Exhibition outfitters and firms that run talking digital assistants need a hologram fan cabin: a clear, upright cabin in which spinning LEDs draw a nearly life-size person. Visitors stand around it and talk to it, so it must hear, speak and join the hall's network. The buyers rent it out and load their own characters. They wheel it through ordinary doors and want it running soon after. It comes with a free-standing sign for an A4 card (210 x 297 mm), which staff change without tools.

We expect to sell 100 a year. Works cost should stay below 7,000 euros. The maker has machining, sheet-metal and assembly shops, and steady suppliers of castings, mouldings, extrusions, plastics work, coatings and circuit boards.

| Need | Target or limit |
|---|---|
| Image | at least 1,400 mm tall, 550 mm wide at its widest, 380 mm at its narrowest between chest and shins |
| Rotor speed | up to 900 rpm |
| Mains | 230 V, 430 W |
| Height | 2,300 mm at most |
| Width over everything | 870 mm at most, for 900 mm doors |
| Floor-level projections, leads excepted | 50 mm past the body at most |
| Mass with sign | 140 kg at most |
| Stability, castors braked | stands a level push of a fifth of its weight, 1.5 m up |
| Guarding | no reach to moving parts; opening stops them, with blade tips below 1 m/s in 5 s; restart only by hand |
| Duty | 8 h a day, 200 days a year, for five years, without replacing worn rotor parts |
| Surroundings | dusty halls, 10 to 30 °C; air around the rotors at most 20 K warmer |
| Service | computer and power supplies reachable with the clear enclosure in place |

---

**Three discs in a door's width**

The image decides the layout. A spinning row of LEDs paints a disc, and a standing person is a column, so I stack discs and let them overlap. The narrow places are where two discs cross.

Two discs that reach 1,400 mm with a 380 mm waist need a radius of (190² + 700²) / 1,400 = 376 mm. With 26 mm of air, an 8 mm wall and castors near the rim, that cabin is about 884 mm wide and misses the 870 mm limit. Its air drag also grows with the fourth power of the radius, to 1.8 times that of a 325 mm blade. Four discs would buy another motor and rotor for nothing. I take three, with blades of 325 mm and hubs 475 mm apart. The outermost LED runs at about 322 mm, so the image is 950 + 644 = 1,594 mm tall and 644 mm wide. At the crossings it is 2 x √(322² - 237.5²) = 435 mm.

The discs overlap, so the blades could collide. Three rotors in one plane would have to stay locked in step, and one lost step would break them. I set the middle rotor 15 mm further back. That leaves 10.8 mm between the back of one carrier and the face of the next LED board, and the rotors may run as they like.

All three hang on one steel pole, 40 mm square with a 2 mm wall, centred 220 mm behind the axis. Bracket, fan and spacer then bring the blades close to the tube's diameter, where the sweep can be widest. Two slim posts at the sides would cost sweep. The pole is also the cable duct, and its head holds the cap.

**Nothing touches the rotor**

Each rotor has four blades, so 900 rpm gives 60 sweeps a second. A blade moves edge-on and shows the air 4.2 mm of carrier and board. With a drag coefficient of 1.3, four of them take 4 x ½ x 1.2 x 1.3 x 0.0042 x 94² x 0.325⁴ / 4 = 0.32 N m, or 30 W. A flat outrunner motor gives 0.36 N m lasting and 0.53 N m peak, so it drives the hub directly. A belt would add noise and dust in a closed tube.

Five years of duty come to about 430 million turns. Slip rings would wear out long before that. Power therefore crosses between two ferrite-backed coils 2 mm apart. Video crosses as light through the 5 mm bore of the shaft. Only the two 608 bearings wear. The front one carries about 24 N from the rotor's weight and 30 N of preload, against a rating of over 3 kN, so its grease sets the life.

The blade carrier is 3 mm aluminium, cut as a ladder so that the LED drivers stand in its windows. At most 35 g lies outside the hub's arms and pulls with 0.035 x 0.21 x 94² = 65 N. Two rails of 3.4 x 3 mm carry that at 3 MPa.

Housing, rear cover and hub could be die cast. I put the dies at 40,000 euros, which is 133 euros a fan over the first year's 300. The price aim decides against them: I turn these pieces from 6061 bar, with round shapes, M3 holes on common circles and only holes and vents left for the mill. Flat pieces are laser cut, and the fan bracket is a slice of square tube.

**A tube that grows, a base that opens**

A plain cast acrylic tube, 720 mm across with an 8 mm wall, keeps out hands and most dust. It has no vents. With the LEDs undimmed, at most 288 W from the fans and 40 W from the light rings go into it, and 4.2 m² of wall at about 5 W/m²K pass them at a rise of 16 K. Over 25 K the 1,852 mm tube grows by 3.2 mm; damp and tolerances may bring the movement to 5.3 mm. I leave 6 mm under the cap's rim, with a clear collar behind the gap, and let the cap rest on soft foam. At the foot, six shoulder screws stand as pegs in 12 mm holes, so they hold the tube without pinching it.

The electrics sit under a closed deck on two sliding trays: fan supplies and safety relay on one, computer and 12 V supply on the other. A fixed chassis would be simpler, but it would mean lifting the tube to reach a supply. Here the two skirt halves come off and each tray slides out on its service loop. An 80 mm fan draws air through the computer tray and blows it out through slots in the rear skirt.

Each fan has one power lead and one signal lead, up the pole and through a plug in its bracket, well behind the blades. An inductive switch in the pole's head watches the cap, which must come off before the tube can. It and the stop button open a two-channel relay that cuts all three 24 V rails. A separate start button brings them back. Without the rail, transistors load the motor windings and brake the rotor.

Six braked castors of 40 kg each carry a cabin of about 113 kg, which is 19 kg each on a flat floor. On an uneven one three may carry it all, 113 / 3 = 38 kg each and about 41 kg at the rear, so stronger castors are needed. Between them, six screw feet stand on steel arms that pass under the skirt. They are wound up for wheeling and down on site, and must be down before the skirt comes off, as their studs otherwise stand in its way. Wound up, each is tightened with its hexagon against the arm, so that it can't work loose on the way, and its pad clears the floor by 41 mm. Castors, screw feet, supplies, computer, microphone, loudspeaker, network socket, relay and bearings are bought.

The sign is a bent 6 mm aluminium plate on a 4 mm steel foot. The card slides into a taped pocket from above.

**Building it**

Fans are built, balanced and spun on the bench. Castors, foot arms, pole, panel and tray guides go on the base plate, then the deck is lowered over the pole and the trays slide in. The middle fan goes on first, then the two on spacers. The tube comes down over everything, followed by skirt, screw feet and cap. The castors stand on 20 mm boards while the feet go in from below. Work on a fan means lifting the 40 kg tube clear of the pole, with a hoist and well over 4 m of headroom. I accept that for a wall without a door or seam. The hoist needs a load-tested frame that takes the tube by its foot. How it grips there has to be worked out.

**Where it stands against the brief**

The stop post, the lifting frame, stronger castors, the base's filter and seal and a larger sign foot are not in the model yet, and hold up its release.

- Image: met, 1,594 mm tall, 644 mm wide and 435 mm at the crossings, for 1,400, 550 and 380 mm.
- Speed of 900 rpm: to be tested. The torque margin is 0.36 against 0.32 N m.
- 230 V, 430 W: not shown yet, even with dimmed LEDs, and to be tested. Fans 288 W, computer 60 W, light rings 40 W and cooling fan 2 W make 390 W, for which supplies of 90 % efficiency would draw 433 W. The relay and the sender board with its loudspeaker add up to 25 W. The computer must therefore cap the LEDs' brightness so that a fan takes 85 W at most, not 96 W: (255 + 60 + 40 + 2 + 25) / 0.9 is 424 W. At 88 % it would be 434 W, so the cap must follow the supplies' measured efficiency.
- Height: met, 2,085 mm over the lid screws, under 2,300 mm.
- Width: met, 784 mm with the castor pedals trailing outward, and 800 mm over the screw feet, of 870 mm.
- Projections: met, 32 mm at the pedals and 40 mm at the screw feet, of 50 mm.
- Mass: estimated at 125 kg with the sign; to be weighed.
- Push: not shown on the screw feet, and to be tested; missed on the castors alone. With the wheels trailing inward their tipping line is 320 x cos 30° - 23 = 254 mm from the axis, and about 240 mm from the centre of gravity. 240 / 1,500 is 16 % of the weight, not 20 %. Ballast raises weight and push alike. Wider castors would cure it, but they would stand in visitors' way. In a crowd the cabin needs a barrier. Six screw feet, 380 mm from the axis and wound down on site, should carry the push: (380 x cos 30° - 14) / 1,500 is 21 %, so thin a margin that a pull at 1.5 m must prove it with the stop post on. The brief asks for it on braked castors, so that miss stays open until the buyer has said whether the feet may count.
- Guarding: reach and hand restart met; braking to be tested, estimated at 3 s. The small cooling fan in the base keeps turning when the skirt is taken off, so a laser-cut guard is bolted over its open face. Its slots are 4 mm wide and its outside lies 5 mm from the blades, which keeps fingertips off them.
- Duty: to be tested.
- Air around the rotors: 16 K estimated; to be tested.
- Dust: not shown. The base's fan needs a filter, and the 3 mm gap round the pole in the deck a seal; neither is in the model.
- Speech, network, own characters: microphone, loudspeaker, socket and computer are drawn; hearing in a noisy hall, loading and set-up time are to be tested.
- Service: met. With the skirt off, both trays slide out and the tube stays.
- A4 card changed without tools: met. It slides in by hand. Under a pane that covered it whole, its top edge would lie in a 1 mm gap where fingers can't grip it, so pane and tape end lower and bare 15 mm of card.
- Works cost: not costed; parts and hours must be priced against the 7,000 euros before release. Turned fan pieces, laser-cut sheet and bought units serve it.

Two more weak spots remain. The stop button sits 109 mm above the floor, in the base's rear panel, because the plain tube leaves no higher place. ISO 13850 asks for 0.6 m where a hand works it. It must move up to about 1 m, on a post behind the tube that unbolts from the base plate before the rear skirt comes off. The post's fixing beside the rear castor, its plug and the way of its cable have to be worked out. The sign is top-heavy. On a foot that reached only 130 mm back it would tip backwards under about 8 N at its top edge. The foot reaches 300 mm back, just past that edge, and it takes about 22 N. That is still little, so for now the sign belongs with its back to a wall. The wall doesn't help forwards, where about 17 N tips it, or sideways, where the foot is only 295 mm wide and about 14 N is enough. It must stand free, so the foot must grow wider and heavier, and a push test from every side must show whether the foot is long and wide enough.

design.py (build123d, millimetres) builds the pieces and their assembly, and ends with product, the parts list, where each made piece names the folder of its shop programs. Its other words: bodies: what moves as one, the first standing still; joins: how the copies of a body hold; joints: a tree, each at 0 in the pose drawn; cables: drawn only; order: each copy with the way it comes from, and how far; show: about six seconds of the product at work; beside: lies by the product; yearly: how many are made in a year; spec: the ratings, loads, sizes and flows of such a product; drives: what moves each axis. Part 1 of 4:

FILE: design.py
"""Hologram cabin: three four-blade LED rotors on a pole in a clear tube, with its sign stand."""

import math

from build123d import *


# Holes and edges
CLEAR = {3: 3.4, 4: 4.5, 5: 5.5, 6: 6.6, 8: 9}  # ISO 273, medium
PITCH = {3: 0.5, 4: 0.7, 5: 0.8, 6: 1, 8: 1.25, 10: 1.5}  # ISO 261, coarse
EDGE = 0.5  # lead-in and edge chamfer of turned pieces
BREAK, THIN_BREAK = 0.3, 0.2  # cut edges of large plates and of the thin bands, where a hand can reach them
PLAY = 0.04  # comes off every pilot and spigot

# Cabin
HEIGHT = 2080
DECK_LEVEL = 170  # the glowing floor
TUBE_D, TUBE_WALL = 720, 8
BAND_T = 1
BAND_BORE = TUBE_D - 2 * BAND_T  # skirt and cap rim lie flush with the tube
DISC_D = BAND_BORE - 0.4  # base plate, deck and cap lid
SKIRT_Z, SKIRT_TOP = 66, DECK_LEVEL
RIM_H = 50
SEAM_ANGLE = 135  # of the welded rings
GASKET_T, GASKET_FREE = 4, 6  # the tube's weight squeezes it
CUSHION_W, CUSHION_T, CUSHION_FREE = 12, 13.5, 20  # carries the cap, and gives as the acrylic grows with heat and damp
TUBE_COLLAR_D, TUBE_COLLAR_T = 715, 8  # an acrylic collar at each end of the tube steps in behind the band
TUBE_COLLAR_BORE = TUBE_COLLAR_D - 2 * TUBE_COLLAR_T
SKIRT_GAP, RIM_GAP = 2, 6  # between the tube's ends and the bands: the gasket settles and the acrylic grows

# Base
BASE_Z, BASE_T = 70, 8
BASE_TOP = BASE_Z + BASE_T
CASTOR_COUNT, CASTOR_CIRCLE, FIRST_CASTOR = 6, 640, 30  # under the plate's rim; a pedal that trails outward stands out past the skirt
JACK_COUNT, JACK_AT, JACK_D, JACK_PAD_D, JACK_SEAT = 6, [(380, 0)], 10, 40, 17  # screw feet between the castors, drawn wound up, with the hexagon tight against the arm; x points outward from the cabin's axis
JACK_ARM_INNER, JACK_ARM_OUTER, JACK_ARM_W, JACK_ARM_T, JACK_ARM_HOLES = 303, 395, 30, 12, [(318, 0), (342, 0)]
JACK_ARM_SHOULDER, JACK_ARM_DROP = 355, 5  # the arm steps down to pass under the skirt
JACK_L = BASE_Z - JACK_ARM_DROP  # wound down, the stud ends flush, so that the skirt can slide over it
SKIRT_ARC, SKIRT_SCREW_ANGLES = 179.9, (10, 70, 110, 170)  # of one half
STRAP_ARC, STRAP_H, STRAP_T, STRAP_Z, STRAP_SCREW_ANGLE = 8, 18, 3, 115, 2  # behind each seam of the skirt
VENT_SIZE, VENT_Z, VENT_FIRST, VENT_STEP, VENT_COUNT = (3, 36), 112, 8, 1.5, 16  # the base's air leaves at both ends of the rear skirt
POST_COUNT, POST_CIRCLE, POST_L = 4, 650, 60
DECK_Z, DECK_T = BASE_TOP + POST_L, 3
DECK_TOP = DECK_Z + DECK_T
ROUND_SCREWS = 6  # in each ring of tube or bezel screws
FOOT_COLLAR_Z, TUBE_Z = DECK_TOP + GASKET_T, SKIRT_TOP + SKIRT_GAP
FOOT_COLLAR_H = TUBE_Z - FOOT_COLLAR_Z
TUBE_SCREW_Z, TUBE_SCREW_ANGLE, TUBE_HOLE, TUBE_SHOULDER_L = FOOT_COLLAR_Z + 11, 30, 12, 5  # the heads lie in the foot collar's wall, behind the skirt, and the tips pass under the light ring
GRILLE_HOLE, GRILLE_PITCH = 3, 6  # IEC 62368-1: floor of a fire enclosure
TRAY_INNER, TRAY_OUTER, TRAY_W, TRAY_T, TRAY_BEND_R = 25, 310, 326, 4, 5  # on a tray, x points outward from the cabin's axis
TRAY_NOSE_L, TRAY_NOSE_W = 80, 284  # passes the pole flange and leads in between the guides
TRAY_TOP, TRAY_FLAT_END = BASE_TOP + TRAY_T, TRAY_OUTER - TRAY_T - TRAY_BEND_R
LIP_W, LIP_H, LIP_EAR_H, LIP_HOLE = 354, 30, 16, 5
LIP_SCREW_Z = LIP_H - LIP_EAR_H / 2
GUIDE_L, GUIDE_W, GUIDE_PLAY, GUIDE_TAPPED, GUIDE_HOLES = 180, 12, 0.5, 11, [(-160, 0), (-30, 0)]
GUIDE_Y = (TRAY_W + GUIDE_W) / 2 + GUIDE_PLAY
SADDLE_X, SADDLE_Y, SADDLE_ROOM, SADDLE_W, SADDLE_HOLES = 57, -133, (25, 17), 10, 42  # grips the loom at the front edge of each tray
UNIT_FOOT_T = 2  # of saddle, safety relay and fuse block
FAN_SUPPLY_AT = [(195, y) for y in (-110, 0, 110)]  # on the power tray, at the left
RELAY_AT, RELAY_SIZE, RELAY_HOLES = (85, 10), (100, 75, 23), 112
STRIP_AT, STRIP_POLES, STRIP_PITCH, STRIP_W, STRIP_H, STRIP_SEAT = (75, -85), 3, 12, 36, 22, 2.5
AUX_SUPPLY_AT, AUX_SUPPLY_L = (201, 110), 159  # on the computer tray, at the right
COMPUTER_AT, COMPUTER_SIZE, COMPUTER_HOLES = (180, -8), (112, 117, 38), (90, 95)
SENDER_AT, SENDER_SIZE, SENDER_HOLES, SENDER_PILLAR_L = (190, -115), (100, 70), (92, 62), 10
FUSES_AT, FUSES_SIZE, FUSES_HOLES, FUSE_WAYS, FUSE_PITCH = (72, 13), (50, 80, 12), 62, 6, 10
COOLER_AT, SPEAKER_AT = (72, 97), (72, -64)
GUARD_T, GUARD_SLOT, GUARD_SLOTS_FROM = 1.5, 4, (18, 23.5, 29, 34.5)  # ring slots over the cooling fan, by their inner radius
EARTHS_AT = [(90 + 20 * k, 292) for k in range(4)]
POLE_EARTH, PANEL_EARTH, DECK_EARTH = (25, 60), (102, 45), (160, 280)
SPEAKER_W, SPEAKER_HOLES, SPEAKER_CONE = 66, 53, 58
PANEL_Y, PANEL_W, PANEL_H, PANEL_FOOT, PANEL_T = 340, 224, 59, 28, 2
PANEL_SCREWS = [(-100, -19), (-5, -19), (100, -19)]
PORT_Z = BASE_TOP + 31
START_X, STOP_X, NETWORK_X, INLET_X = -82, -46, -10, 65
START_HOLE, STOP_HOLE, SOCKET_HOLE = 16.2, 22.5, 16.2  # IEC 60947-5-1, D16 and D22
WINDOW_ANGLE, WINDOW_H = 32, 70  # in the rear skirt, for the panel

# Light boxes in deck and cap
GLOW_D, DIFFUSER_D, DIFFUSER_T, BEZEL_T = 664, 696, 4, 2
HOOP_BORE = 686  # the deck's hoop centres the tube's foot collar
DECK_HOOP_H, DECK_HOOP_T, CAP_HOOP_H, CAP_HOOP_T = 25, 5, 45, 1.5
HOOP_TAB_ANGLE, HOOP_TAB_H, HOOP_TAB_PLAY = 3, 2, 0.25  # tabs centre the hoop in the deck for welding
BEZEL_CIRCLE, DIFFUSER_HOLE, DIFFUSER_PLAY = 674, 9, 1  # the standoffs pass through the acrylic and take the screws' force, so it is free to grow
DECK_STANDOFF_L, CAP_STANDOFF_L = (hoop + DIFFUSER_T + DIFFUSER_PLAY for hoop in (DECK_HOOP_H, CAP_HOOP_H))
REFLECTOR_D, REFLECTOR_T, REFLECTOR_NOTCH = 680, 0.5, 12  # lines the dark lid
LIGHT_W, LIGHT_T, LIGHT_BELOW = 5, 2, 0.5
DECK_LEAD_R, DECK_LEAD_ANGLE, DECK_LEAD_HOLE, LEAD_NOTCH = 322, 20, 12, (20, 14)
HAND_HOLE, HAND_HOLE_Y, CAP_COVER_SIZE, CAP_COVER_Y = (100, 70), 290, (120, 140), 265
MICROPHONE_AT, MICROPHONE_HOLE = (0, -325), 12
LID_T = 2
LID_Z = HEIGHT - LID_T
TUBE_TOP = HEIGHT - RIM_H - RIM_GAP
TUBE_L, HEAD_COLLAR_H = TUBE_TOP - TUBE_Z, LID_Z - CUSHION_T - TUBE_TOP

# Pole
POLE_Y, POLE_W, POLE_WALL, POLE_R = 220, 40, 2, 4
POLE_GAP = 3  # round the pole in deck and diffusers
FLANGE_W, FLANGE_T, FLANGE_SCREWS = 150, 8, 120
HEAD_T, HEAD_SCREWS, HEAD_BORE, SWITCH_PLATE_T, SWITCH_D = 8, 26, 23, 8, 12
POLE_Z = BASE_TOP + FLANGE_T
HEAD_TOP = LID_Z - SWITCH_PLATE_T
POLE_L = HEAD_TOP - HEAD_T - POLE_Z
LOOM_HOLE, LOOM_Z = 25, POLE_Z + 28
FAN_LEAD_HOLE, LIGHT_LEAD_HOLE, LIGHT_LEAD_Z = 22, 16, LID_Z - 34  # the plugs tuck in through their grommets
SLEEVE_D, SLEEVE_WALL, SLEEVE_L, SLEEVE_HOLE = 10, 1.5, POLE_W - POLE_WALL, 10.5

# Fans on the pole, from the top down
HUB_PITCH, LOWEST_HUB = 475, 530
HUB_Z = [DECK_LEVEL + LOWEST_HUB + k * HUB_PITCH for k in (2, 1, 0)]
ROTOR_ANGLES = [0, 45, -2]
SPACERS, SPACER_T = [1, 0, 1], 15  # the middle rotor runs behind the other two
BRACKET_DEPTH, BRACKET_H, BRACKET_T, BRACKET_R = 80, 60, 3, 4
BRACKET_BOLTS, BRACKET_SCREWS, LEAD_HOLE, GLAND_HOLE, ACCESS_HOLE = 42, (56, 36), 28, 22, 11

# One fan: z runs toward the viewer from the housing's rear face
DRUM_D, DRUM_BORE, DRUM_RECESS, DRUM_L = 108, 92, 102, 64
RIM_T, RIM_CIRCLE, SPIGOT_L = 6, 98, 2
WEB_Z, WEB_T, WEB_STEP = 26, 4, 3
WEB_TOP = WEB_Z + WEB_T
WEB_WINDOW, WEB_WINDOW_CIRCLE = 19, 70
BLEND_D, BLEND_W = 107, 2  # a shallow groove in front of the web, where the cuts from the drum's two ends meet
LOUVRE_Z, LOUVRE_W, LOUVRE_ANGLE, LOUVRE_END_D, LOUVRE_ROOT = [10, 16, 39, 45, 51], 3, 30, 20, 100
REAR_COVER_T, GLAND_D, GLAND_PITCH = 4, 12, 1.5  # EN 62444, M12
BEARING_BORE, BEARING_D, BEARING_W, BEARING_RACE = 8, 22, 7, 12.5  # ISO 15, size 608
JOURNAL_PRESS, BEARING_PRESS = 0.005, 0.01  # shaft k5, front seat M7; the rear outer ring slides in H7 under its wave washer
PILOT_D, FOOT_D, FOOT_T, FOOT_CIRCLE, SHOULDER_BORE = 28, 46, 6, 37, 18
STATOR_D, STATOR_BORE, STATOR_Z, STATOR_L, STATOR_TEETH, WINDING_H = 50, 26, 40, 12, 18, 3
NOSE_Z = STATOR_Z + STATOR_L + 2  # front end of the bearing tube
AIR_GAP, MAGNETS_D, MAGNETS_L, POLES = 0.5, 55, STATOR_L + 2, 20
MAGNETS_Z = STATOR_Z - 1
SHAFT_Z, SHAFT_BORE, SHAFT_PRESS, COLLAR_D, COLLAR_L = 23.5, 5, 0.025, 11, 3
BEARING_SLEEVE_BORE, BEARING_SLEEVE_L = 8.1, NOSE_Z - WEB_Z - 2 * BEARING_W
CLIP_GROOVE_W = 0.9  # DIN 471
BELL_D, BELL_FLOOR, BELL_T, BELL_VENT, BELL_VENT_CIRCLE = 59.5, NOSE_Z + COLLAR_L, 3, 6, 44  # its wall is the magnets' back iron
NECK_D, NECK_Z, NECK_CIRCLE, HUB_SPIGOT, SIGHT_HOLE = 34, DRUM_L, 23, 14, 6
COIL_D, COIL_BORE, COIL_T, COIL_Z, COIL_GAP = 76, 44, 5, DRUM_L + 1, 2
COIL_LEAD_R, COIL_LEAD_HOLE, PICKUP_LEAD_HOLE = 32, 19, 10  # the coils' plugs pass them
HUB_COIL_Z = COIL_Z + COIL_T + COIL_GAP
HUB_BACK, HUB_FLOOR_T, HUB_FRONT = HUB_COIL_Z + COIL_T, 3, 102
HUB_FLOOR = HUB_BACK + HUB_FLOOR_T
CARRIER_FRONT, CARRIER_POCKET, CARRIER_HOLE, CARRIER_SEAT, COUNTERBORE = HUB_BACK - 1.5, 88, 38, 4, 6.5
INDEX_R, INDEX_D, INDEX_T, INDEX_HOLE = 48, 4, 2, 4.1
DOWEL_D, DOWEL_L, DOWEL_PRESS, DOWEL_HOLE, DOWEL_ANGLES = 3, 8, 0.02, 3.1, (45, 225)

# Blades
SWEEP_R, BLADES, BLADE_W, MITRE_GAP = 325, 4, 20, 0.4
ARM_R, ARM_ROOT_W, ARM_TIP_W = 100, 44, 38
HUB_COVER_T, CARRIER_T, LED_BOARD_T = 3, 3, 1.2
CARRIER_Z = HUB_FRONT + HUB_COVER_T
LED_BOARD_Z = CARRIER_Z + CARRIER_T
ROOT_SCREW_ANGLE, ARM_SCREW = 17, (88, 14)
LEDS, LED_PITCH, FIRST_LED = 256, 1.25, 3
INTERLACE = LED_PITCH / 2  # two opposite blades stand this much further out: 1,024 pixels across
CARRIER_WINDOWS, WINDOW_PITCH, FIRST_WINDOW, DRIVER_WINDOW = 16, 19.2, 20, (16.8, 13.2)  # each takes two LED drivers
BLADE_DOWELS = [(26, 14), (95, -12)]
BLADE_PLUG_R, BLADE_PLUG_ANGLE, PLUG_WINDOW = 38, -27, (8, 13.5)

# Round boards, and their sockets in each board's own frame
BOARD_T, PILLAR_L = 1.6, 6
DRIVE_BOARD_D, DRIVE_BOARD_CIRCLE, BOARD_NOTCH = 88, 62, 10
POWER_PLUG, VIDEO_PLUG, MOTOR_PLUG, COIL_PLUG = (0, 26), (0, -19), (30, 0), (-30, 0)
POWER_MOUTH, VIDEO_MOUTH, MOUTH_Z = 18, -14, 2.4  # these two plugs lie flat, and their wires leave toward the gland
XH_HIGH, PH_HIGH = 9.8, 8  # upright sockets with their plugs
ROTOR_BOARD_D, ROTOR_BOARD_CIRCLE = 90, 82
PICKUP_PLUG, INDEX_PLUG, BLADE_SOCKET_ANGLE = (21, 0), (-32, 0), -45
ROTOR_BOARD_TURN = BLADE_PLUG_ANGLE - BLADE_SOCKET_ANGLE  # brings each socket under its blade's header

# Sockets of the sender board
SENDER_FAN_Y, SENDER_HDMI_Y, SENDER_USB_Y = (20, 6, -8), 4, -17  # the fans' at its inner edge, the computer's at its outer edge
SENDER_SUPPLY_PLUG, SENDER_LINE_PLUG, SENDER_SPEAKER_PLUG = (-36, -26), (16, 29), (-16, 29)

# Sign stand: its origin is on the floor under the middle of the upright's face
SIGN_AT, SIGN_TURN = (856, 561), 6
SIGN_W, SIGN_T, SIGN_KNEE, SIGN_HEAD, SIGN_LEAN = 295, 6, 944, 406, 45
SIGN_BEND_R, SIGN_CORNER_R = 18, 10
SIGN_SETBACK = (SIGN_BEND_R + SIGN_T) * math.tan(math.radians(SIGN_LEAN / 2))
SIGN_FOOT_L, SIGN_FOOT_FRONT, SIGN_FOOT_T, SIGN_FOOT_R = 430, 130, 4, 20  # reaches back past the head's top edge
SIGN_SCREWS, SIGN_SCREW_Z, SIGN_WASHER_D = 180, 72, 18
TONGUE_W, TONGUE_H = 285, 115
TONGUE_TAB = 60
CARD_W, CARD_L, CARD_T, CARD_FROM = 210, 297, 0.5, 52  # ISO 216, A4
BORDER_W, BORDER_T, POCKET_L, PANE_T = 12, 1, 294, 1  # leaves the card's top 15 mm bare for fingers

# Bought parts
WASHER = {4: (9, 4.3, 0.5), 6: (12, 6.4, 1.6)}  # outside, bore, thickness
STANDOFF_TAPPED = {PILLAR_L: 4.5, SENDER_PILLAR_L: 4.8, DECK_STANDOFF_L: 9, CAP_STANDOFF_L: 9, POST_L: 14}  # by length
GROMMETS = {DECK_LEAD_HOLE: (8, 16), LIGHT_LEAD_HOLE: (12, 21), FAN_LEAD_HOLE: (18, 27), LOOM_HOLE: (19, 31)}  # bore and lip, by hole
GROMMET_LIP_T = 2
GLAND_L, GLAND_THREAD_L, GLAND_BORE = 22, 8, 7
PLUG_L, PLUG_PITCH, PLUG_T = 25, 3, 8
HEADER_COLUMNS, HEADER_PITCH, HEADER_PIN, HEADER_L, HEADER_STRIP, SOCKET_H = 6, 2, 0.5, 19.2, 1.5, 4.5
SUNK_HEAD = {3: 6.72, 4: 8.96}  # ISO 10642
UNIT_TAPPED = 3  # M3 in the floors of supplies and computer; their makers allow a screw 2 deep
SUPPLY_L, SUPPLY_W, SUPPLY_H, SUPPLY_STEP = 129, 97, 30, 17
SUPPLY_HOLE_INSET, SUPPLY_HOLES_ACROSS = {SUPPLY_L: 24, AUX_SUPPLY_L: 42}, 77
SUPPLY_ENDS, SUPPLY_PITCH, SUPPLY_ROW_Y, SUPPLY_BLOCK_H = 7, 9.5, -12, 17  # terminals: L, N, earth, two minus, two plus
COMPUTER_SOCKETS = [(COMPUTER_SIZE[0] / 2, y, 22) for y in range(45, -46, -18)]  # supply, network, microphone, line out, USB, video
RELAY_PATHS = [(x, RELAY_SIZE[1] / 2, 12) for x in range(-35, 36, 10)]  # three rails in, three out, minus and plus of its own supply
RELAY_INPUTS = [(RELAY_SIZE[0] / 2, y, 12) for y in (-26, 12, 26)]  # stop button, start button, cover switch
SWITCH_L, SWITCH_GAP, SWITCH_NUT = 55, 1, (18, 6)
ROUND_PLUG_THREAD, ROUND_PLUG_GRIP, ROUND_PLUG_D, ROUND_PLUG_L, ROUND_SOCKET_H = 12, 8, 15, 40, 12  # IEC 61076-2, M12 x 1

# Cables: their diameters, and their bend radius in diameters
FEED_WIRE, MAINS_WIRE, POWER_WIRE, THIN_WIRE, PHASE_WIRE, PICKUP_WIRE, SENSOR_WIRE = 3, 2.4, 1.8, 1.6, 1.4, 1.2, 0.9
STOP_CORE, SCREENED_LEAD, SIGNAL_CABLE, DATA_CABLE = 1.2, 2, 3.5, 5
CABLE_BEND = 4.5
LANE_W, LANE_H, LANE_LAYERS, LANE_OVER, LOOP_Y, AISLE_END = 6, 5, 3, 46, -320, 110  # the trays' service loops

# Earth lug
LUG_HOLE = 4.3  # hole in the ring
LUG_B = 8  # ring's outer diameter
LUG_T = 0.75  # ring thickness
LUG_L = 11  # from the stud's axis to the barrel's end
LUG_BARREL = 3.3  # barrel's outer diameter
LUG_BARREL_L = 4.8  # barrel length for the crimp

# Castor
CASTOR_D = 50  # wheel diameter
CASTOR_W = 20  # tread width
CASTOR_H = 70  # total height, floor to plate top
CASTOR_PL = 60  # plate length
CASTOR_PW = 60  # plate width
CASTOR_PT = 2  # plate thickness
CASTOR_HX = 48  # bolt holes apart, along the plate's length
CASTOR_HY = 48  # bolt holes apart, along its width
CASTOR_HOLE = 6.2  # bolt hole
CASTOR_OFF = 23  # axle behind the swivel axis
CASTOR_HUB = 25  # hub length, between the fork's legs
CASTOR_AXLE = 6  # axle bolt
CASTOR_T = 2  # fork sheet thickness
CASTOR_RACE = 40  # diameter of the swivel bearing
CASTOR_RH = 8  # height of the swivel bearing
CASTOR_PEDAL_PIN = (-33, 0, -14.5)

# Mains inlet
INLET_W = 50  # overall width
INLET_H = 51.5  # overall height
INLET_CORE = 31  # width of the flange without its screw lugs
INLET_T = 3  # flange thickness
INLET_CUT_W = 27.5  # cut-out width
INLET_CUT_H = 47.5  # cut-out height
INLET_CUT_R = 2  # largest corner radius of the cut-out
INLET_SCREWS = [-20, 20]  # screws from the middle, along x
INLET_SCREW = 3.4  # screw hole, countersunk for M3
INLET_INLET_Y = -13.5  # middle of the inlet from the middle of the cut-out
INLET_FUSE_Y = [0.3]  # middle of the fuse drawer
INLET_SWITCH_Y = 14  # middle of the switch
INLET_TILT = 9  # the rocker's tilt to either side
INLET_BEHIND = 24  # depth of the body behind the panel's outside
INLET_TAB = 4.8  # tab width, 0.8 thick
INLET_TAB_L = 8  # tab length

# Emergency stop
STOP_D = 22  # threaded body in the hole
STOP_COLLAR = 29.5  # collar diameter
STOP_COLLAR_H = 11  # collar height
STOP_HEAD = 40  # mushroom head diameter
STOP_HEAD_H = 19  # head height
STOP_RISE = 39  # head's top above the panel
STOP_TRAVEL = 5  # travel to the latch
STOP_MAX_PANEL = 5  # thickest panel
STOP_NUT = 29  # fixing ring diameter
STOP_NUT_H = 6  # fixing ring height
STOP_DEEP = 47  # depth behind the panel's front
STOP_BLOCK_W = 10  # width of one contact block
STOP_BLOCK_L = 38  # length of the contact blocks
STOP_BLOCKS = 2  # contact blocks side by side
STOP_SCREW = 5.5  # head of a terminal screw, turned from behind

# Start button
START_BARREL = 16  # barrel thread, major diameter
START_HEAD = 18  # head diameter
START_HEAD_H = 2  # head height
START_BUTTON = 12  # button diameter
START_RAISE = 0.3  # how far the button stands above the head
START_TRAVEL = 2.5  # button travel
START_THREAD_L = 15  # threaded length behind the panel's front
START_DEPTH = 26  # depth behind the panel's front, without the tabs
START_TABS = [[-4.0, 0], [0, 0], [4.0, 0]]  # tabs' places, x and y
START_TAB_L = 7  # tab length
START_NUT = 18  # nut across flats

# Cooling fan
COOLER_S = 80  # side of the square frame
COOLER_T = 25  # depth of the frame
COOLER_P = 71.5  # pitch of the four screw holes
COOLER_HOLE = 4.3  # screw hole
COOLER_FL = 4  # thickness of each of the two flanges
COOLER_BORE = 76.4  # air duct's inner diameter
COOLER_HUB = 35  # rotor hub's diameter
COOLER_BLADES = 7  # blades
COOLER_ARMS = 4  # struts that hold the motor
COOLER_ARM = 3  # depth of the struts
COOLER_WIRE = 1.4  # lead's outer diameter

# Wave washer
WAVE_OD = 21.6  # outer diameter
WAVE_ID = 17.8  # inner diameter
WAVE_T = 0.3  # sheet thickness
WAVE_HIGH = 1.2  # working height, as drawn

# Circlip
CIRCLIP_T = 0.8  # ring thickness
CIRCLIP_LUG = 3.2  # height of the lugs, across the ring
CIRCLIP_B = 1.5  # ring's width opposite the gap
CIRCLIP_HOLE = 1.2  # plier holes
CIRCLIP_WIDE = 2.4  # width of a lug, along the ring
CIRCLIP_GROOVE = 7.6  # groove diameter
CIRCLIP_GAP = 1.8  # gap between the lugs, fitted

UP = (Align.CENTER, Align.CENTER, Align.MIN)
DOWN = (Align.CENTER, Align.CENTER, Align.MAX)


def polar(r, angle):
    return r * math.cos(math.radians(angle)), r * math.sin(math.radians(angle))


def circle_of(d, count=4, first=45):
    """Points evenly spaced on a pitch circle."""
    return [polar(d / 2, first + 360 * k / count) for k in range(count)]


def corners(size, at=(0, 0)):
    """Four points on a rectangle."""
    return [(at[0] + i * size[0] / 2, at[1] + j * size[1] / 2) for i in (-1, 1) for j in (-1, 1)]


def chamfered(outline):
    """A turned outline of (diameter, z) corners as (radius, z) points; a third number chamfers that corner."""
    flat = [Vector(corner[0] / 2, corner[1]) for corner in outline]
    points = []
    for k, corner in enumerate(outline):
        beside = (flat[k - 1], flat[(k + 1) % len(flat)])
        points += [flat[k] + (p - flat[k]).normalized() * corner[2] for p in beside] if len(corner) > 2 else [flat[k]]
    return [(p.X, p.Y) for p in points]


def half_section(outline):
    with BuildSketch(Plane.XZ) as sketch:
        Polygon(*chamfered(outline), align=None)
    return sketch.sketch


def annulus(outside, bore):
    with BuildSketch() as sketch:
        Circle(outside / 2)
        Circle(bore / 2, mode=Mode.SUBTRACT)
    return sketch.sketch


def sectors(angle, middles):
    """Wedges about the cabin's axis, for the openings of rolled pieces."""
    with BuildSketch() as sketch:
        for middle in middles:
            Polygon(*[polar(r, middle + side * angle / 2) for r, side in ((TUBE_D / 4, -1), (TUBE_D, -1), (TUBE_D, 1), (TUBE_D / 4, 1))], align=None)
    return sketch.sketch


def radial(d, z, angles):
    """Places round the cabin, each with its z pointing outward."""
    return [Rot(0, 0, angle) * Pos(d / 2, 0, z) * Rot(0, 90, 0) for angle in angles]


def placed(frames, points):
    """The same points in each of several frames, seen from above."""
    return [tuple((frame * Pos(*at)).position)[:2] for frame in frames for at in points]


def grille(at, d):
    """Staggered rows of points that fill a circle."""
    rows = range(-int(d / GRILLE_PITCH), int(d / GRILLE_PITCH))
    grid = [(GRILLE_PITCH * (i + j % 2 / 2), polar(GRILLE_PITCH, 60)[1] * j) for j in rows for i in rows]
    return [(at[0] + u, at[1] + v) for u, v in grid if math.hypot(u, v) <= (d - GRILLE_HOLE) / 2]


def pair(pitch, at=(0, 0)):
    """Two points side by side."""
    return [(at[0] + side * pitch / 2, at[1]) for side in (-1, 1)]


def supply_holes(length, at=(0, 0)):
    return corners((length - SUPPLY_HOLE_INSET[length], SUPPLY_HOLES_ACROSS), at)


# Hole patterns that two pieces share
CASTORS = [Rot(0, 0, angle) * Pos(CASTOR_CIRCLE / 2, 0, BASE_Z) * Rot(0, 0, 180) for angle in range(FIRST_CASTOR, 360, 360 // CASTOR_COUNT)]
CASTOR_BOLTS = placed(CASTORS, corners((CASTOR_HX, CASTOR_HY)))
JACKS = [Rot(0, 0, angle) * Pos(0, 0, BASE_Z) for angle in range(0, 360, 360 // JACK_COUNT)]
JACK_BOLTS = placed(JACKS, JACK_ARM_HOLES)
SKIRT_SCREWS = [half + angle for half in (0, 180) for angle in SKIRT_SCREW_ANGLES]
TUBE_SCREWS = range(TUBE_SCREW_ANGLE, 360, 360 // ROUND_SCREWS)
SKIRT_SEAMS = (0, 180)
STRAP_SCREWS = [seam + side * STRAP_SCREW_ANGLE for seam in SKIRT_SEAMS for side in (-1, 1)]
VENT_ANGLES = [90 + side * (90 - VENT_FIRST - k * VENT_STEP) for side in (-1, 1) for k in range(VENT_COUNT)]
POSTS = circle_of(POST_CIRCLE, POST_COUNT)
GRILLES = grille(COOLER_AT, COOLER_BORE) + grille(SPEAKER_AT, SPEAKER_CONE)
BEZEL_SCREWS = circle_of(BEZEL_CIRCLE, ROUND_SCREWS, 0)
FLANGE_BOLTS = corners((FLANGE_SCREWS, FLANGE_SCREWS), (0, POLE_Y))
LID_HOLES, SWITCH_PLATE_HOLES = ([(x, side * x) for x, _ in pair(HEAD_SCREWS)] for side in (1, -1))  # on the pole head's diagonals
CAP_SCREWS = [(x, POLE_Y + y) for x, y in LID_HOLES]
TRAYS = [Rot(0, 0, angle) * Pos(0, 0, TRAY_TOP) for angle in (180, 0)]
GUIDES = [tray * Pos(TRAY_OUTER - TRAY_T, side * GUIDE_Y, -TRAY_T) for tray in TRAYS for side in (-1, 1)]
GUIDE_SCREWS = placed(GUIDES, GUIDE_HOLES)
UNIT_SCREWS = [[p for at in FAN_SUPPLY_AT for p in supply_holes(SUPPLY_L, at)], supply_holes(AUX_SUPPLY_L, AUX_SUPPLY_AT) + corners(COMPUTER_HOLES, COMPUTER_AT)]
RELAY_SEAT = Pos(*RELAY_AT) * Rot(0, 0, 90)
SADDLES_AT = [(SADDLE_X, side * SADDLE_Y) for side in (-1, 1)]
FOOT_SCREWS = [points + pair(SADDLE_HOLES, at) for points, at in zip((placed([RELAY_SEAT], pair(RELAY_HOLES)), pair(FUSES_HOLES, FUSES_AT)), SADDLES_AT)]
STRIP_SCREWS = pair(STRIP_PITCH, STRIP_AT)
SENDER_SCREWS = corners(SENDER_HOLES, SENDER_AT)
COOLER_SCREWS = corners((COOLER_P, COOLER_P), COOLER_AT)
SPEAKER_SCREWS = corners((SPEAKER_HOLES, SPEAKER_HOLES), SPEAKER_AT)
TRAY_HOLES = [{3: UNIT_SCREWS[0], 4: FOOT_SCREWS[0]}, {3: UNIT_SCREWS[1] + SENDER_SCREWS + SPEAKER_SCREWS, 4: FOOT_SCREWS[1] + COOLER_SCREWS}]  # by screw
PANEL_FEET = [(x, PANEL_Y + y) for x, y in PANEL_SCREWS]
BASE_THREADS = {8: FLANGE_BOLTS, 6: CASTOR_BOLTS + POSTS + JACK_BOLTS, 4: GUIDE_SCREWS + PANEL_FEET + EARTHS_AT}
BOLT_PAIR = [(0, side * BRACKET_BOLTS / 2) for side in (-1, 1)]
ROOT_SCREWS = [polar(RIM_CIRCLE / 2, side * ROOT_SCREW_ANGLE) for side in (-1, 1)]
ARM_SCREWS = [(ARM_SCREW[0], side * ARM_SCREW[1]) for side in (-1, 1)]
BLADE_SEATS = [Rot(0, 0, 360 * k / BLADES) * Pos(k % 2 * INTERLACE, 0) for k in range(BLADES)]
HUB_RIM_SCREWS = placed(BLADE_SEATS, ROOT_SCREWS)
COVER_DOWELS = placed(BLADE_SEATS, BLADE_DOWELS)
BLADE_PLUG = Rot(0, 0, BLADE_PLUG_ANGLE) * Pos(BLADE_PLUG_R, 0)
DRIVER_WINDOWS = [(FIRST_WINDOW + k * WINDOW_PITCH, 0) for k in range(CARRIER_WINDOWS)]
SIGN_HOLES = pair(SIGN_SCREWS, (0, SIGN_SCREW_Z))
ROTOR_BOARD_SCREWS = circle_of(ROTOR_BOARD_CIRCLE, first=0)
HUB_PILLARS = circle_of(ROTOR_BOARD_CIRCLE, first=ROTOR_BOARD_TURN)
HUB_LEAD, HUB_SENSOR = polar(COIL_LEAD_R, ROTOR_BOARD_TURN), polar(-INDEX_R, ROTOR_BOARD_TURN)
DOWELS = [polar(RIM_CIRCLE / 2, angle) for angle in DOWEL_ANGLES]


# ---------------------------------------------------------------- Base

def make_base_plate():
    with BuildPart() as plate:
        with BuildSketch():
            Circle(DISC_D / 2)
            for at, d in ((COOLER_AT, COOLER_S), (SPEAKER_AT, SPEAKER_W)):  # under the computer tray's grilles
                with Locations(at):
                    Circle(d / 2, mode=Mode.SUBTRACT)
        extrude(amount=BASE_T)
        chamfer(plate.edges().filter_by(GeomType.CIRCLE), BREAK)
        for d, points in BASE_THREADS.items():
            with Locations(*[Pos(x, y) * Rot(180, 0, 0) for x, y in points]):
                CounterSinkHole(d / 2, d / 2 + BREAK, counter_sink_angle=90)
        with Locations(*radial(DISC_D, BASE_T / 2, SKIRT_SCREWS)):
            Hole(4 / 2, 12)
    return plate.part


def make_foot_arm():
    """Carries a screw foot outside the skirt. The base plate's underside is at z = 0"""
    with BuildPart() as bar:
        with BuildSketch(Plane.XZ):
            Polygon((JACK_ARM_INNER, -JACK_ARM_T), (JACK_ARM_OUTER, -JACK_ARM_T), (JACK_ARM_OUTER, -JACK_ARM_DROP),
                    (JACK_ARM_SHOULDER, -JACK_ARM_DROP), (JACK_ARM_SHOULDER, 0), (JACK_ARM_INNER, 0), align=None)
        extrude(amount=JACK_ARM_W / 2, both=True)
        fillet(bar.edges().filter_by(Axis.Z).group_by(Axis.X)[-1], 10)
        with Locations(*JACK_ARM_HOLES):
            Hole(CLEAR[6] / 2)
        with Locations(*JACK_AT):
            Hole(JACK_D / 2)
    return bar.part


def lip_ears():
    """The top of a tray's lip, which reaches over the ends of both guides."""
    with BuildSketch() as sketch:
        RectangleRounded(LIP_W, LIP_EAR_H, 3)
        with Locations(*pair(2 * GUIDE_Y)):
            Circle(LIP_HOLE / 2, mode=Mode.SUBTRACT)
    return sketch.sketch


def tray_floor():
    shoulder = TRAY_INNER + TRAY_NOSE_L
    side = [(TRAY_FLAT_END, TRAY_W / 2), (shoulder + (TRAY_W - TRAY_NOSE_W) / 2, TRAY_W / 2), (shoulder, TRAY_NOSE_W / 2), (TRAY_INNER, TRAY_NOSE_W / 2)]
    with BuildSketch() as floor:
        Polygon(*side, *[(x, -y) for x, y in side[::-1]], align=None)
        fillet(floor.vertices().group_by(Axis.X)[0], 5)
    return floor.sketch


def tray_with(sunk_holes):
    """A drawer that slides out from under the deck; its lip is handle and stop. The top of its floor is at z = 0"""
    lip, top = TRAY_OUTER - TRAY_T, LIP_H - TRAY_T
    with BuildPart() as tray:
        extrude(tray_floor(), -TRAY_T)
        with BuildSketch(Plane.XZ) as section:
            Polygon((lip - LIP_H, -TRAY_T), (TRAY_OUTER, -TRAY_T), (TRAY_OUTER, top), (lip, top), (lip, 0), (lip - LIP_H, 0), align=None)
            fillet(section.vertices().sort_by_distance((lip, 0))[0], TRAY_BEND_R)
            fillet(section.vertices().sort_by_distance((TRAY_OUTER, -TRAY_T))[0], TRAY_BEND_R + TRAY_T)
        extrude(amount=TRAY_W / 2, both=True)
        extrude(Plane.YZ.offset(lip) * Pos(0, LIP_SCREW_Z - TRAY_T) * lip_ears(), TRAY_T)
        for d, points in sunk_holes.items():
            with Locations(*[Pos(x, y, -TRAY_T) * Rot(180, 0, 0) for x, y in points]):
                CounterSinkHole(CLEAR[d] / 2, SUNK_HEAD[d] / 2, counter_sink_angle=90)
    return tray.part


def make_power_tray():
    with BuildPart() as tray:
        add(tray_with(TRAY_HOLES[0]))
        with Locations(*STRIP_SCREWS):
            Hole(3 / 2)
    return tray.part


def make_computer_tray():
    with BuildPart() as tray:
        add(tray_with(TRAY_HOLES[1]))
        with Locations(*[Pos(x, y, -TRAY_T) * Rot(180, 0, 0) for x, y in GRILLES]):
            CounterSinkHole(GRILLE_HOLE / 2, GRILLE_HOLE / 2 + BREAK, TRAY_T, counter_sink_angle=90)
    return tray.part


def make_cooling_fan_guard():
    """The fan keeps turning with the skirt off; the slots keep fingertips from its blades, ISO 13857"""
    with BuildPart() as guard:
        with BuildSketch():
            RectangleRounded(COOLER_S, COOLER_S, 4)
            for r in GUARD_SLOTS_FROM:
                add(annulus(2 * (r + GUARD_SLOT), 2 * r), mode=Mode.SUBTRACT)
            Rectangle(COOLER_S - 2, 3)  # spokes, over the fan's own struts
            Rectangle(3, COOLER_S - 2)
        extrude(amount=GUARD_T)
        with Locations(*corners((COOLER_P, COOLER_P))):
            Hole(CLEAR[4] / 2)
    return guard.part


def make_tray_guide():
    """Its outer end stops the tray's lip and takes a level screw"""
    with BuildPart() as guide:
        Box(GUIDE_L, GUIDE_W, LIP_H, align=(Align.MAX, Align.CENTER, Align.MIN))
        with Locations(*GUIDE_HOLES):
            Hole(CLEAR[4] / 2)
        with Locations(Pos(0, 0, LIP_SCREW_Z) * Rot(0, 90, 0)):
            Hole(4 / 2, GUIDE_TAPPED + 1)
    return guide.part


def panel_openings():
    """Across the panel, and up from its foot."""
    with BuildSketch() as sketch:
        for x, d in ((START_X, START_HOLE), (STOP_X, STOP_HOLE), (NETWORK_X, SOCKET_HOLE)):
            with Locations((x, PORT_Z - BASE_TOP)):
                Circle(d / 2)
        with Locations((INLET_X, PORT_Z - BASE_TOP)):  # IEC 60320 C14 with switch and fuse
            RectangleRounded(INLET_CUT_H, INLET_CUT_W, 1)
            with Locations(*[(0, y) for y in INLET_SCREWS]):
                Circle(CLEAR[3] / 2)
        with Locations(PANEL_EARTH):
            Circle(CLEAR[4] / 2)
    return sketch.sketch


def make_connector_panel():
    with BuildPart() as panel:
        with BuildSketch(Plane.YZ) as section:
            Polygon((0, 0), (0, PANEL_H), (-PANEL_T, PANEL_H), (-PANEL_T, PANEL_T), (-PANEL_FOOT, PANEL_T), (-PANEL_FOOT, 0), align=None)
            fillet(section.vertices().sort_by_distance((-PANEL_T, PANEL_T))[0], PANEL_T)
            fillet(section.vertices().sort_by_distance((0, 0))[0], 2 * PANEL_T)
        extrude(amount=PANEL_W / 2, both=True)
        extrude(Plane.XZ * panel_openings(), PANEL_T, mode=Mode.SUBTRACT)
        with Locations(*PANEL_SCREWS):
            Hole(CLEAR[4] / 2)
    return panel.part


def make_sender_board():
    with BuildPart() as board:
        with BuildSketch():
            RectangleRounded(*SENDER_SIZE, 3)
        extrude(amount=BOARD_T)
        with Locations(*corners(SENDER_HOLES)):
            Hole(CLEAR[3] / 2)
    return board.part


def skirt_half(middle):
    """Each half goes on from the side and is screwed to the base plate's edge."""
    with BuildPart() as half:
        with BuildSketch(Plane.XZ.rotated((0, 0, middle - SKIRT_ARC / 2))), Locations((BAND_BORE / 2, 0)):
            Rectangle(BAND_T, SKIRT_TOP - SKIRT_Z, align=Align.MIN)
        revolve(axis=Axis.Z, revolution_arc=SKIRT_ARC)
        with Locations(*radial(BAND_BORE, BASE_Z + BASE_T / 2 - SKIRT_Z, SKIRT_SCREWS)):
            Hole(CLEAR[4] / 2, 5)
        with Locations(*radial(BAND_BORE, STRAP_Z - SKIRT_Z, STRAP_SCREWS)):
            Hole(CLEAR[4] / 2, 5)
    return half.part


def cut_edges(band):
    """The edges of a rolled band's outer and inner face."""
    return [edge for face in band.faces().sort_by(SortBy.AREA)[-2:] for wire in face.wires() if len(wire.edges()) > 3 for edge in wire.edges()]


def make_skirt():
    with BuildPart() as skirt:
        add(skirt_half(270))
        chamfer(cut_edges(skirt), THIN_BREAK)
    return skirt.part


def make_rear_skirt():
    with BuildPart() as skirt:
        add(skirt_half(90))
        extrude(sectors(WINDOW_ANGLE, [90]), WINDOW_H, mode=Mode.SUBTRACT)
        with Locations(*radial(BAND_BORE, VENT_Z - SKIRT_Z, VENT_ANGLES)):
            Box(VENT_SIZE[1], VENT_SIZE[0], 4 * BAND_T, mode=Mode.SUBTRACT)
        chamfer(cut_edges(skirt), THIN_BREAK)
    return skirt.part


def make_seam_strap():
    """Closes the skirt's halves to a ring round deck and base plate"""
    with BuildPart() as strap:
        with BuildSketch(Plane.XZ.rotated((0, 0, -STRAP_ARC / 2))), Locations((BAND_BORE / 2 - STRAP_T, 0)):
            Rectangle(STRAP_T, STRAP_H, align=Align.MIN)
        revolve(axis=Axis.Z, revolution_arc=STRAP_ARC)
        with Locations(*radial(BAND_BORE, STRAP_H / 2, STRAP_SCREWS[:2])):
            Hole(4 / 2, 2 * STRAP_T)
    return strap.part


def pole_way():
    with BuildSketch() as sketch:
        with Locations((0, POLE_Y)):
            RectangleRounded(POLE_W + 2 * POLE_GAP, POLE_W + 2 * POLE_GAP, POLE_R)
    return sketch.sketch


def hoop_tabs(play=0):
    with BuildSketch() as sketch:
        add(annulus(HOOP_BORE + 2 * (DECK_HOOP_T + play), HOOP_BORE - 2 * play))
        add(sectors(HOOP_TAB_ANGLE + play, TUBE_SCREWS), mode=Mode.INTERSECT)
    return sketch.sketch


def make_deck():
    """It shuts the base and its cooling air off from the tube."""
    with BuildPart() as deck:
        Cylinder(DISC_D / 2, DECK_T, align=UP)
        extrude(pole_way(), DECK_T, mode=Mode.SUBTRACT)
        extrude(hoop_tabs(HOOP_TAB_PLAY), DECK_T, mode=Mode.SUBTRACT)
        with Locations(DECK_EARTH):
            Hole(CLEAR[4] / 2)
        with Locations(*POSTS):
            Hole(CLEAR[6] / 2)
        with Locations(*BEZEL_SCREWS):
            Hole(CLEAR[3] / 2)
        with Locations(polar(DECK_LEAD_R, DECK_LEAD_ANGLE)):
            Hole(DECK_LEAD_HOLE / 2)
    return deck.part


def make_deck_hoop():
    with BuildPart() as hoop:
        extrude(annulus(HOOP_BORE + 2 * DECK_HOOP_T, HOOP_BORE), DECK_HOOP_H)
        extrude(hoop_tabs(), -HOOP_TAB_H)
        with Locations(*radial(HOOP_BORE, TUBE_SCREW_Z - DECK_TOP, TUBE_SCREWS)):
            Hole(5 / 2, 2 * DECK_HOOP_T)
    return hoop.part


def make_diffuser():
    with BuildPart() as diffuser:
        Cylinder(DIFFUSER_D / 2, DIFFUSER_T, align=UP)
        extrude(pole_way(), DIFFUSER_T, mode=Mode.SUBTRACT)
        with BuildSketch(), Locations((0, POLE_Y + POLE_W / 2)):  # the cap's lead and its plug pass here as the cap is lifted
            RectangleRounded(LEAD_NOTCH[0], 2 * (POLE_GAP + LEAD_NOTCH[1]), POLE_R)
        extrude(amount=DIFFUSER_T, mode=Mode.SUBTRACT)
        with Locations(*BEZEL_SCREWS):
            Hole(DIFFUSER_HOLE / 2)
    return diffuser.part


def make_bezel():
    with BuildPart() as bezel:
        extrude(annulus(DIFFUSER_D, GLOW_D), BEZEL_T)
        with Locations(*BEZEL_SCREWS):
            Hole(CLEAR[3] / 2)
    return bezel.part


# ---------------------------------------------------------------- Tube and cap

def make_clear_tube():
    with BuildPart() as tube:
        extrude(annulus(TUBE_D, TUBE_D - 2 * TUBE_WALL), TUBE_L)
    return tube.part


def make_foot_collar():
    """It stands on the gasket behind the skirt, and the tube screws' heads lie in its holes"""
    with BuildPart() as collar:
        extrude(annulus(TUBE_COLLAR_D, TUBE_COLLAR_BORE), FOOT_COLLAR_H)
        with Locations(*radial(TUBE_COLLAR_D, TUBE_SCREW_Z - FOOT_COLLAR_Z, TUBE_SCREWS)):
            Hole(TUBE_HOLE / 2, 2 * TUBE_COLLAR_T)
    return collar.part


def make_head_collar():
    """It slides behind the cap's rim and carries the cap on its cushion"""
    with BuildPart() as collar:
        extrude(annulus(TUBE_COLLAR_D, TUBE_COLLAR_BORE), HEAD_COLLAR_H)
    return collar.part


def make_cap_rim():
    with BuildPart() as rim:
        extrude(annulus(BAND_BORE + 2 * BAND_T, BAND_BORE), RIM_H)
        chamfer(rim.edges().filter_by(GeomType.CIRCLE), THIN_BREAK)
    return rim.part


def make_cap_lid():
    with BuildPart() as lid:
        with BuildSketch():
            Circle(DISC_D / 2)
            with Locations((0, HAND_HOLE_Y)):
                RectangleRounded(*HAND_HOLE, 15, mode=Mode.SUBTRACT)
        extrude(amount=LID_T)
        chamfer(lid.edges().filter_by(Plane.XY), BREAK)
        with Locations(*CAP_SCREWS):
            Hole(CLEAR[6] / 2)
        with Locations(*BEZEL_SCREWS):
            Hole(CLEAR[3] / 2)
        with Locations(MICROPHONE_AT):
            Hole(MICROPHONE_HOLE / 2)
    return lid.part


def make_cap_reflector():
    """Self-adhesive white film: it throws the strip's light down through the diffuser"""
    with BuildPart() as reflector:
        with BuildSketch():
            Circle(REFLECTOR_D / 2)
            add(pole_way(), mode=Mode.SUBTRACT)
            with Locations((0, HAND_HOLE_Y)):
                RectangleRounded(*HAND_HOLE, 15, mode=Mode.SUBTRACT)
            with Locations(*BEZEL_SCREWS):
                Circle(REFLECTOR_NOTCH / 2, mode=Mode.SUBTRACT)
            with Locations(MICROPHONE_AT):
                Circle(MICROPHONE_HOLE / 2 + 3, mode=Mode.SUBTRACT)
        extrude(amount=REFLECTOR_T)
    return reflector.part


def make_cap_cover():
    """Shuts the hand hole over the cap's plug"""
    with BuildPart() as cover:
        with BuildSketch(), Locations((0, CAP_COVER_Y)):
            RectangleRounded(*CAP_COVER_SIZE, 15)
        extrude(amount=LID_T)
        with Locations(*CAP_SCREWS):
            Hole(CLEAR[6] / 2)
    return cover.part


def make_cap_hoop():
    with BuildPart() as hoop:
        extrude(annulus(HOOP_BORE + 2 * CAP_HOOP_T, HOOP_BORE), CAP_HOOP_H)
    return hoop.part

# ---------------------------------------------------------------- Pole and brackets

def make_pole():
    with BuildPart() as pole:
        with BuildSketch():
            RectangleRounded(POLE_W, POLE_W, POLE_R)
            RectangleRounded(POLE_W - 2 * POLE_WALL, POLE_W - 2 * POLE_WALL, POLE_R - POLE_WALL, mode=Mode.SUBTRACT)
        extrude(amount=POLE_L)
        for d, way in ((CLEAR[6], POLE_W), (SLEEVE_HOLE, -POLE_W)):  # bracket bolts in front, their sleeves behind
            with BuildSketch(Plane.XZ):
                with Locations(*[(0, z - POLE_Z) for z in HUB_Z]), Locations(*BOLT_PAIR):
                    Circle(d / 2)
            extrude(amount=way, mode=Mode.SUBTRACT)
        with BuildSketch(Plane.XZ):  # cable ways in the front wall
            for z, d in [(LOOM_Z, LOOM_HOLE)] + [(z, FAN_LEAD_HOLE) for z in HUB_Z]:
                with Locations((0, z - POLE_Z)):
                    Circle(d / 2)
        extrude(amount=POLE_W, mode=Mode.SUBTRACT)
        with BuildSketch(Plane.XZ), Locations((0, LIGHT_LEAD_Z - POLE_Z)):  # and for the cap light in the rear wall
            Circle(LIGHT_LEAD_HOLE / 2)
        extrude(amount=-POLE_W, mode=Mode.SUBTRACT)
    return pole.part


def make_pole_sleeve():
    """Keeps a bracket bolt from crushing the pole."""
    with BuildPart() as sleeve:
        extrude(annulus(SLEEVE_D, SLEEVE_D - 2 * SLEEVE_WALL), SLEEVE_L)
    return sleeve.part


def make_pole_flange():
    with BuildPart() as flange:
        with BuildSketch():
            RectangleRounded(FLANGE_W, FLANGE_W, 10)
        extrude(amount=FLANGE_T)
        with GridLocations(FLANGE_SCREWS, FLANGE_SCREWS, 2, 2):
            Hole(CLEAR[8] / 2)
        with Locations(POLE_EARTH):
            Hole(4 / 2)
        Hole(LOOM_HOLE / 2)  # drains the pole in the paint shop
    return flange.part


def make_pole_head():
    with BuildPart() as head:
        with BuildSketch():
            RectangleRounded(POLE_W, POLE_W, POLE_R)
        extrude(amount=HEAD_T)
        with Locations(*LID_HOLES):
            Hole(6 / 2)
        with Locations(*SWITCH_PLATE_HOLES):
            Hole(4 / 2)
        Hole(HEAD_BORE / 2)  # the cover switch passes with its nut and plug
    return head.part


def make_switch_plate():
    """The cover switch is set and locked in it on the bench, and lifts out of the pole with it"""
    with BuildPart() as plate:
        with BuildSketch():
            RectangleRounded(POLE_W, POLE_W, POLE_R)
        extrude(amount=SWITCH_PLATE_T)
        with Locations(*LID_HOLES):
            Hole(CLEAR[6] / 2)
        with Locations((0, 0, SWITCH_PLATE_T)), Locations(*SWITCH_PLATE_HOLES):
            CounterSinkHole(CLEAR[4] / 2, SUNK_HEAD[4] / 2, counter_sink_angle=90)
        Hole(SWITCH_D / 2)  # M12 x 1, IEC 60947-5-2
    return plate.part


def make_fan_bracket():
    """A slice of square tube: the rear wall lies on the pole, the front wall carries the fan."""
    with BuildPart() as bracket:
        with BuildSketch(Plane.XZ), Locations((0, BRACKET_DEPTH / 2)):
            RectangleRounded(BRACKET_DEPTH, BRACKET_DEPTH, BRACKET_R)
            RectangleRounded(BRACKET_DEPTH - 2 * BRACKET_T, BRACKET_DEPTH - 2 * BRACKET_T, BRACKET_R - BRACKET_T, mode=Mode.SUBTRACT)
        extrude(amount=BRACKET_H / 2, both=True)
        Hole(LEAD_HOLE / 2, BRACKET_T)
        with Locations((0, 0, BRACKET_DEPTH)):
            Hole(GLAND_HOLE / 2, BRACKET_T)
        with Locations(*BOLT_PAIR):
            Hole(CLEAR[6] / 2, BRACKET_T)
            with Locations((0, 0, BRACKET_DEPTH)):
                Hole(ACCESS_HOLE / 2, BRACKET_T)
        with Locations(*corners(BRACKET_SCREWS)):
            Hole(ACCESS_HOLE / 2, BRACKET_T)
            with Locations((0, 0, BRACKET_DEPTH)):
                Hole(CLEAR[4] / 2, BRACKET_T)
    return bracket.part


def make_spacer():
    with BuildPart() as spacer:
        Box(POLE_W, BRACKET_H, SPACER_T, align=UP)
        Hole(LEAD_HOLE / 2)
        with Locations(*BOLT_PAIR):
            Hole(CLEAR[6] / 2)
    return spacer.part


# ---------------------------------------------------------------- Fan, fixed half

HOUSING_OUTLINE = [
    (DRUM_D, 0, EDGE), (DRUM_D, DRUM_L, EDGE), (DRUM_BORE, DRUM_L, EDGE), (DRUM_BORE, WEB_TOP),
    (PILOT_D, WEB_TOP, EDGE), (PILOT_D, WEB_Z), (DRUM_BORE, WEB_Z), (DRUM_BORE, 0, EDGE)]
HOUSING_RECESSES = [(RIM_T, WEB_Z - WEB_STEP), (WEB_TOP + WEB_STEP, DRUM_L - RIM_T)]
REAR_COVER_OUTLINE = [
    (DRUM_D, -REAR_COVER_T, EDGE), (DRUM_D, 0, EDGE), (DRUM_BORE - 2 * PLAY, 0), (DRUM_BORE - 2 * PLAY, SPIGOT_L, EDGE),
    (GLAND_D, SPIGOT_L), (GLAND_D, -REAR_COVER_T)]
BEARING_TUBE_OUTLINE = [
    (PILOT_D - PLAY, WEB_Z, EDGE), (PILOT_D - PLAY, WEB_TOP), (FOOT_D, WEB_TOP, EDGE), (FOOT_D, WEB_TOP + FOOT_T, EDGE),
    (STATOR_BORE + 3, WEB_TOP + FOOT_T), (STATOR_BORE + 3, STATOR_Z), (STATOR_BORE - PLAY, STATOR_Z), (STATOR_BORE - PLAY, NOSE_Z, EDGE),
    (BEARING_D - BEARING_PRESS, NOSE_Z, EDGE), (BEARING_D - BEARING_PRESS, NOSE_Z - BEARING_W), (SHOULDER_BORE, NOSE_Z - BEARING_W),
    (SHOULDER_BORE, WEB_Z + BEARING_W + WAVE_HIGH), (BEARING_D, WEB_Z + BEARING_W + WAVE_HIGH), (BEARING_D, WEB_Z, EDGE)]
COIL_CARRIER_OUTLINE = [
    (DRUM_BORE - 0.3, DRUM_L - SPIGOT_L, EDGE), (DRUM_BORE - 0.3, DRUM_L), (DRUM_D, DRUM_L, EDGE), (DRUM_D, CARRIER_FRONT, EDGE),
    (CARRIER_POCKET, CARRIER_FRONT, EDGE), (CARRIER_POCKET, COIL_Z + COIL_T - 1), (COIL_D + 0.4, COIL_Z + COIL_T - 1, EDGE),
    (COIL_D + 0.4, COIL_Z), (CARRIER_HOLE, COIL_Z), (CARRIER_HOLE, DRUM_L - SPIGOT_L)]


def make_motor_housing():
    with BuildPart() as housing:
        revolve(Rot(0, 0, 180) * half_section(HOUSING_OUTLINE), Axis.Z)
        for start, end in HOUSING_RECESSES:
            with Locations((0, 0, start)):
                Cylinder(DRUM_RECESS / 2, end - start, align=UP, mode=Mode.SUBTRACT)
        extrude(Pos(0, 0, WEB_TOP) * annulus(DRUM_D + 2, BLEND_D), BLEND_W, mode=Mode.SUBTRACT)
        with BuildSketch(*[Plane.XY.offset(z) for z in LOUVRE_Z]):  # side vents
            for middle in range(0, 360, 90):
                SlotArc(CenterArc((0, 0), (LOUVRE_ROOT + LOUVRE_END_D) / 2, middle - LOUVRE_ANGLE / 2, LOUVRE_ANGLE), LOUVRE_END_D)
        extrude(amount=LOUVRE_W, dir=(0, 0, 1), mode=Mode.SUBTRACT)
        with Locations((0, 0, 0), (0, 0, DRUM_L)), Locations(*circle_of(RIM_CIRCLE)):
            Hole(3 / 2, RIM_T)
        with Locations(*circle_of(DRIVE_BOARD_CIRCLE)):
            Hole(3 / 2)
        with Locations(*circle_of(FOOT_CIRCLE)):
            Hole(CLEAR[3] / 2)
        with Locations(*circle_of(WEB_WINDOW_CIRCLE, first=0)):  # for leads and air
            Hole(WEB_WINDOW / 2)
    return housing.part


def make_rear_cover():
    with BuildPart() as cover:
        revolve(half_section(REAR_COVER_OUTLINE), Axis.Z)
        with Locations(*circle_of(RIM_CIRCLE)):
            Hole(CLEAR[3] / 2)
        with Locations(*corners(BRACKET_SCREWS)):
            Hole(4 / 2)
    return cover.part


def make_bearing_tube():
    with BuildPart() as tube:
        revolve(half_section(BEARING_TUBE_OUTLINE), Axis.Z)
        with Locations(*circle_of(FOOT_CIRCLE)):
            Hole(3 / 2)
    return tube.part


def make_coil_carrier():
    with BuildPart() as carrier:
        revolve(half_section(COIL_CARRIER_OUTLINE), Axis.Z)
        with Locations((0, 0, CARRIER_FRONT)):
            with Locations(*circle_of(RIM_CIRCLE)):
                CounterBoreHole(CLEAR[3] / 2, COUNTERBORE / 2, CARRIER_FRONT - DRUM_L - CARRIER_SEAT)
            with Locations((-COIL_LEAD_R, 0)):
                Hole(COIL_LEAD_HOLE / 2)
            with Locations((0, INDEX_R)):
                Hole(INDEX_HOLE / 2, INDEX_T)
    return carrier.part


def make_drive_board():
    with BuildPart() as board:
        with BuildSketch():
            Circle(DRIVE_BOARD_D / 2)
            with PolarLocations(DRIVE_BOARD_D / 2, 2):  # motor and coil leads pass here
                Circle(BOARD_NOTCH / 2, mode=Mode.SUBTRACT)
        extrude(amount=BOARD_T)
        with Locations(*circle_of(DRIVE_BOARD_CIRCLE)):
            Hole(CLEAR[3] / 2)
    return board.part


# ---------------------------------------------------------------- Fan, rotor

SHAFT_OUTLINE = [
    (BEARING_BORE + JOURNAL_PRESS, SHAFT_Z, EDGE), (BEARING_BORE + JOURNAL_PRESS, NOSE_Z), (COLLAR_D, NOSE_Z), (COLLAR_D, BELL_FLOOR),
    (BEARING_BORE + SHAFT_PRESS, BELL_FLOOR), (BEARING_BORE + SHAFT_PRESS, NECK_Z + SPIGOT_L, EDGE),
    (SHAFT_BORE, NECK_Z + SPIGOT_L), (SHAFT_BORE, SHAFT_Z)]
BEARING_SLEEVE_OUTLINE = [(COLLAR_D, 0), (COLLAR_D, BEARING_SLEEVE_L), (BEARING_SLEEVE_BORE, BEARING_SLEEVE_L), (BEARING_SLEEVE_BORE, 0)]
BELL_OUTLINE = [
    (BELL_D, MAGNETS_Z - 1, 0.3), (BELL_D, BELL_FLOOR + BELL_T, EDGE), (NECK_D, BELL_FLOOR + BELL_T), (NECK_D, NECK_Z, EDGE),
    (HUB_SPIGOT - PLAY, NECK_Z), (HUB_SPIGOT - PLAY, NECK_Z + SPIGOT_L, EDGE), (BEARING_BORE, NECK_Z + SPIGOT_L),
    (BEARING_BORE, BELL_FLOOR, EDGE), (MAGNETS_D - 2, BELL_FLOOR), (MAGNETS_D - 2, MAGNETS_Z + MAGNETS_L),
    (MAGNETS_D + 2 * PLAY, MAGNETS_Z + MAGNETS_L), (MAGNETS_D + 2 * PLAY, MAGNETS_Z - 1, EDGE)]
HUB_OUTLINE = [
    (NECK_D, NECK_Z, EDGE), (NECK_D, HUB_COIL_Z), (COIL_BORE - 0.2, HUB_COIL_Z, EDGE), (COIL_BORE - 0.2, HUB_BACK),
    (DRUM_D, HUB_BACK, EDGE), (DRUM_D, HUB_FRONT, EDGE), (DRUM_BORE, HUB_FRONT, EDGE), (DRUM_BORE, HUB_FLOOR),
    (SIGHT_HOLE, HUB_FLOOR), (SIGHT_HOLE, NECK_Z + SPIGOT_L + 1), (HUB_SPIGOT, NECK_Z + SPIGOT_L + 1), (HUB_SPIGOT, NECK_Z, EDGE)]
HUB_RECESS = (HUB_FLOOR, HUB_FRONT - RIM_T)
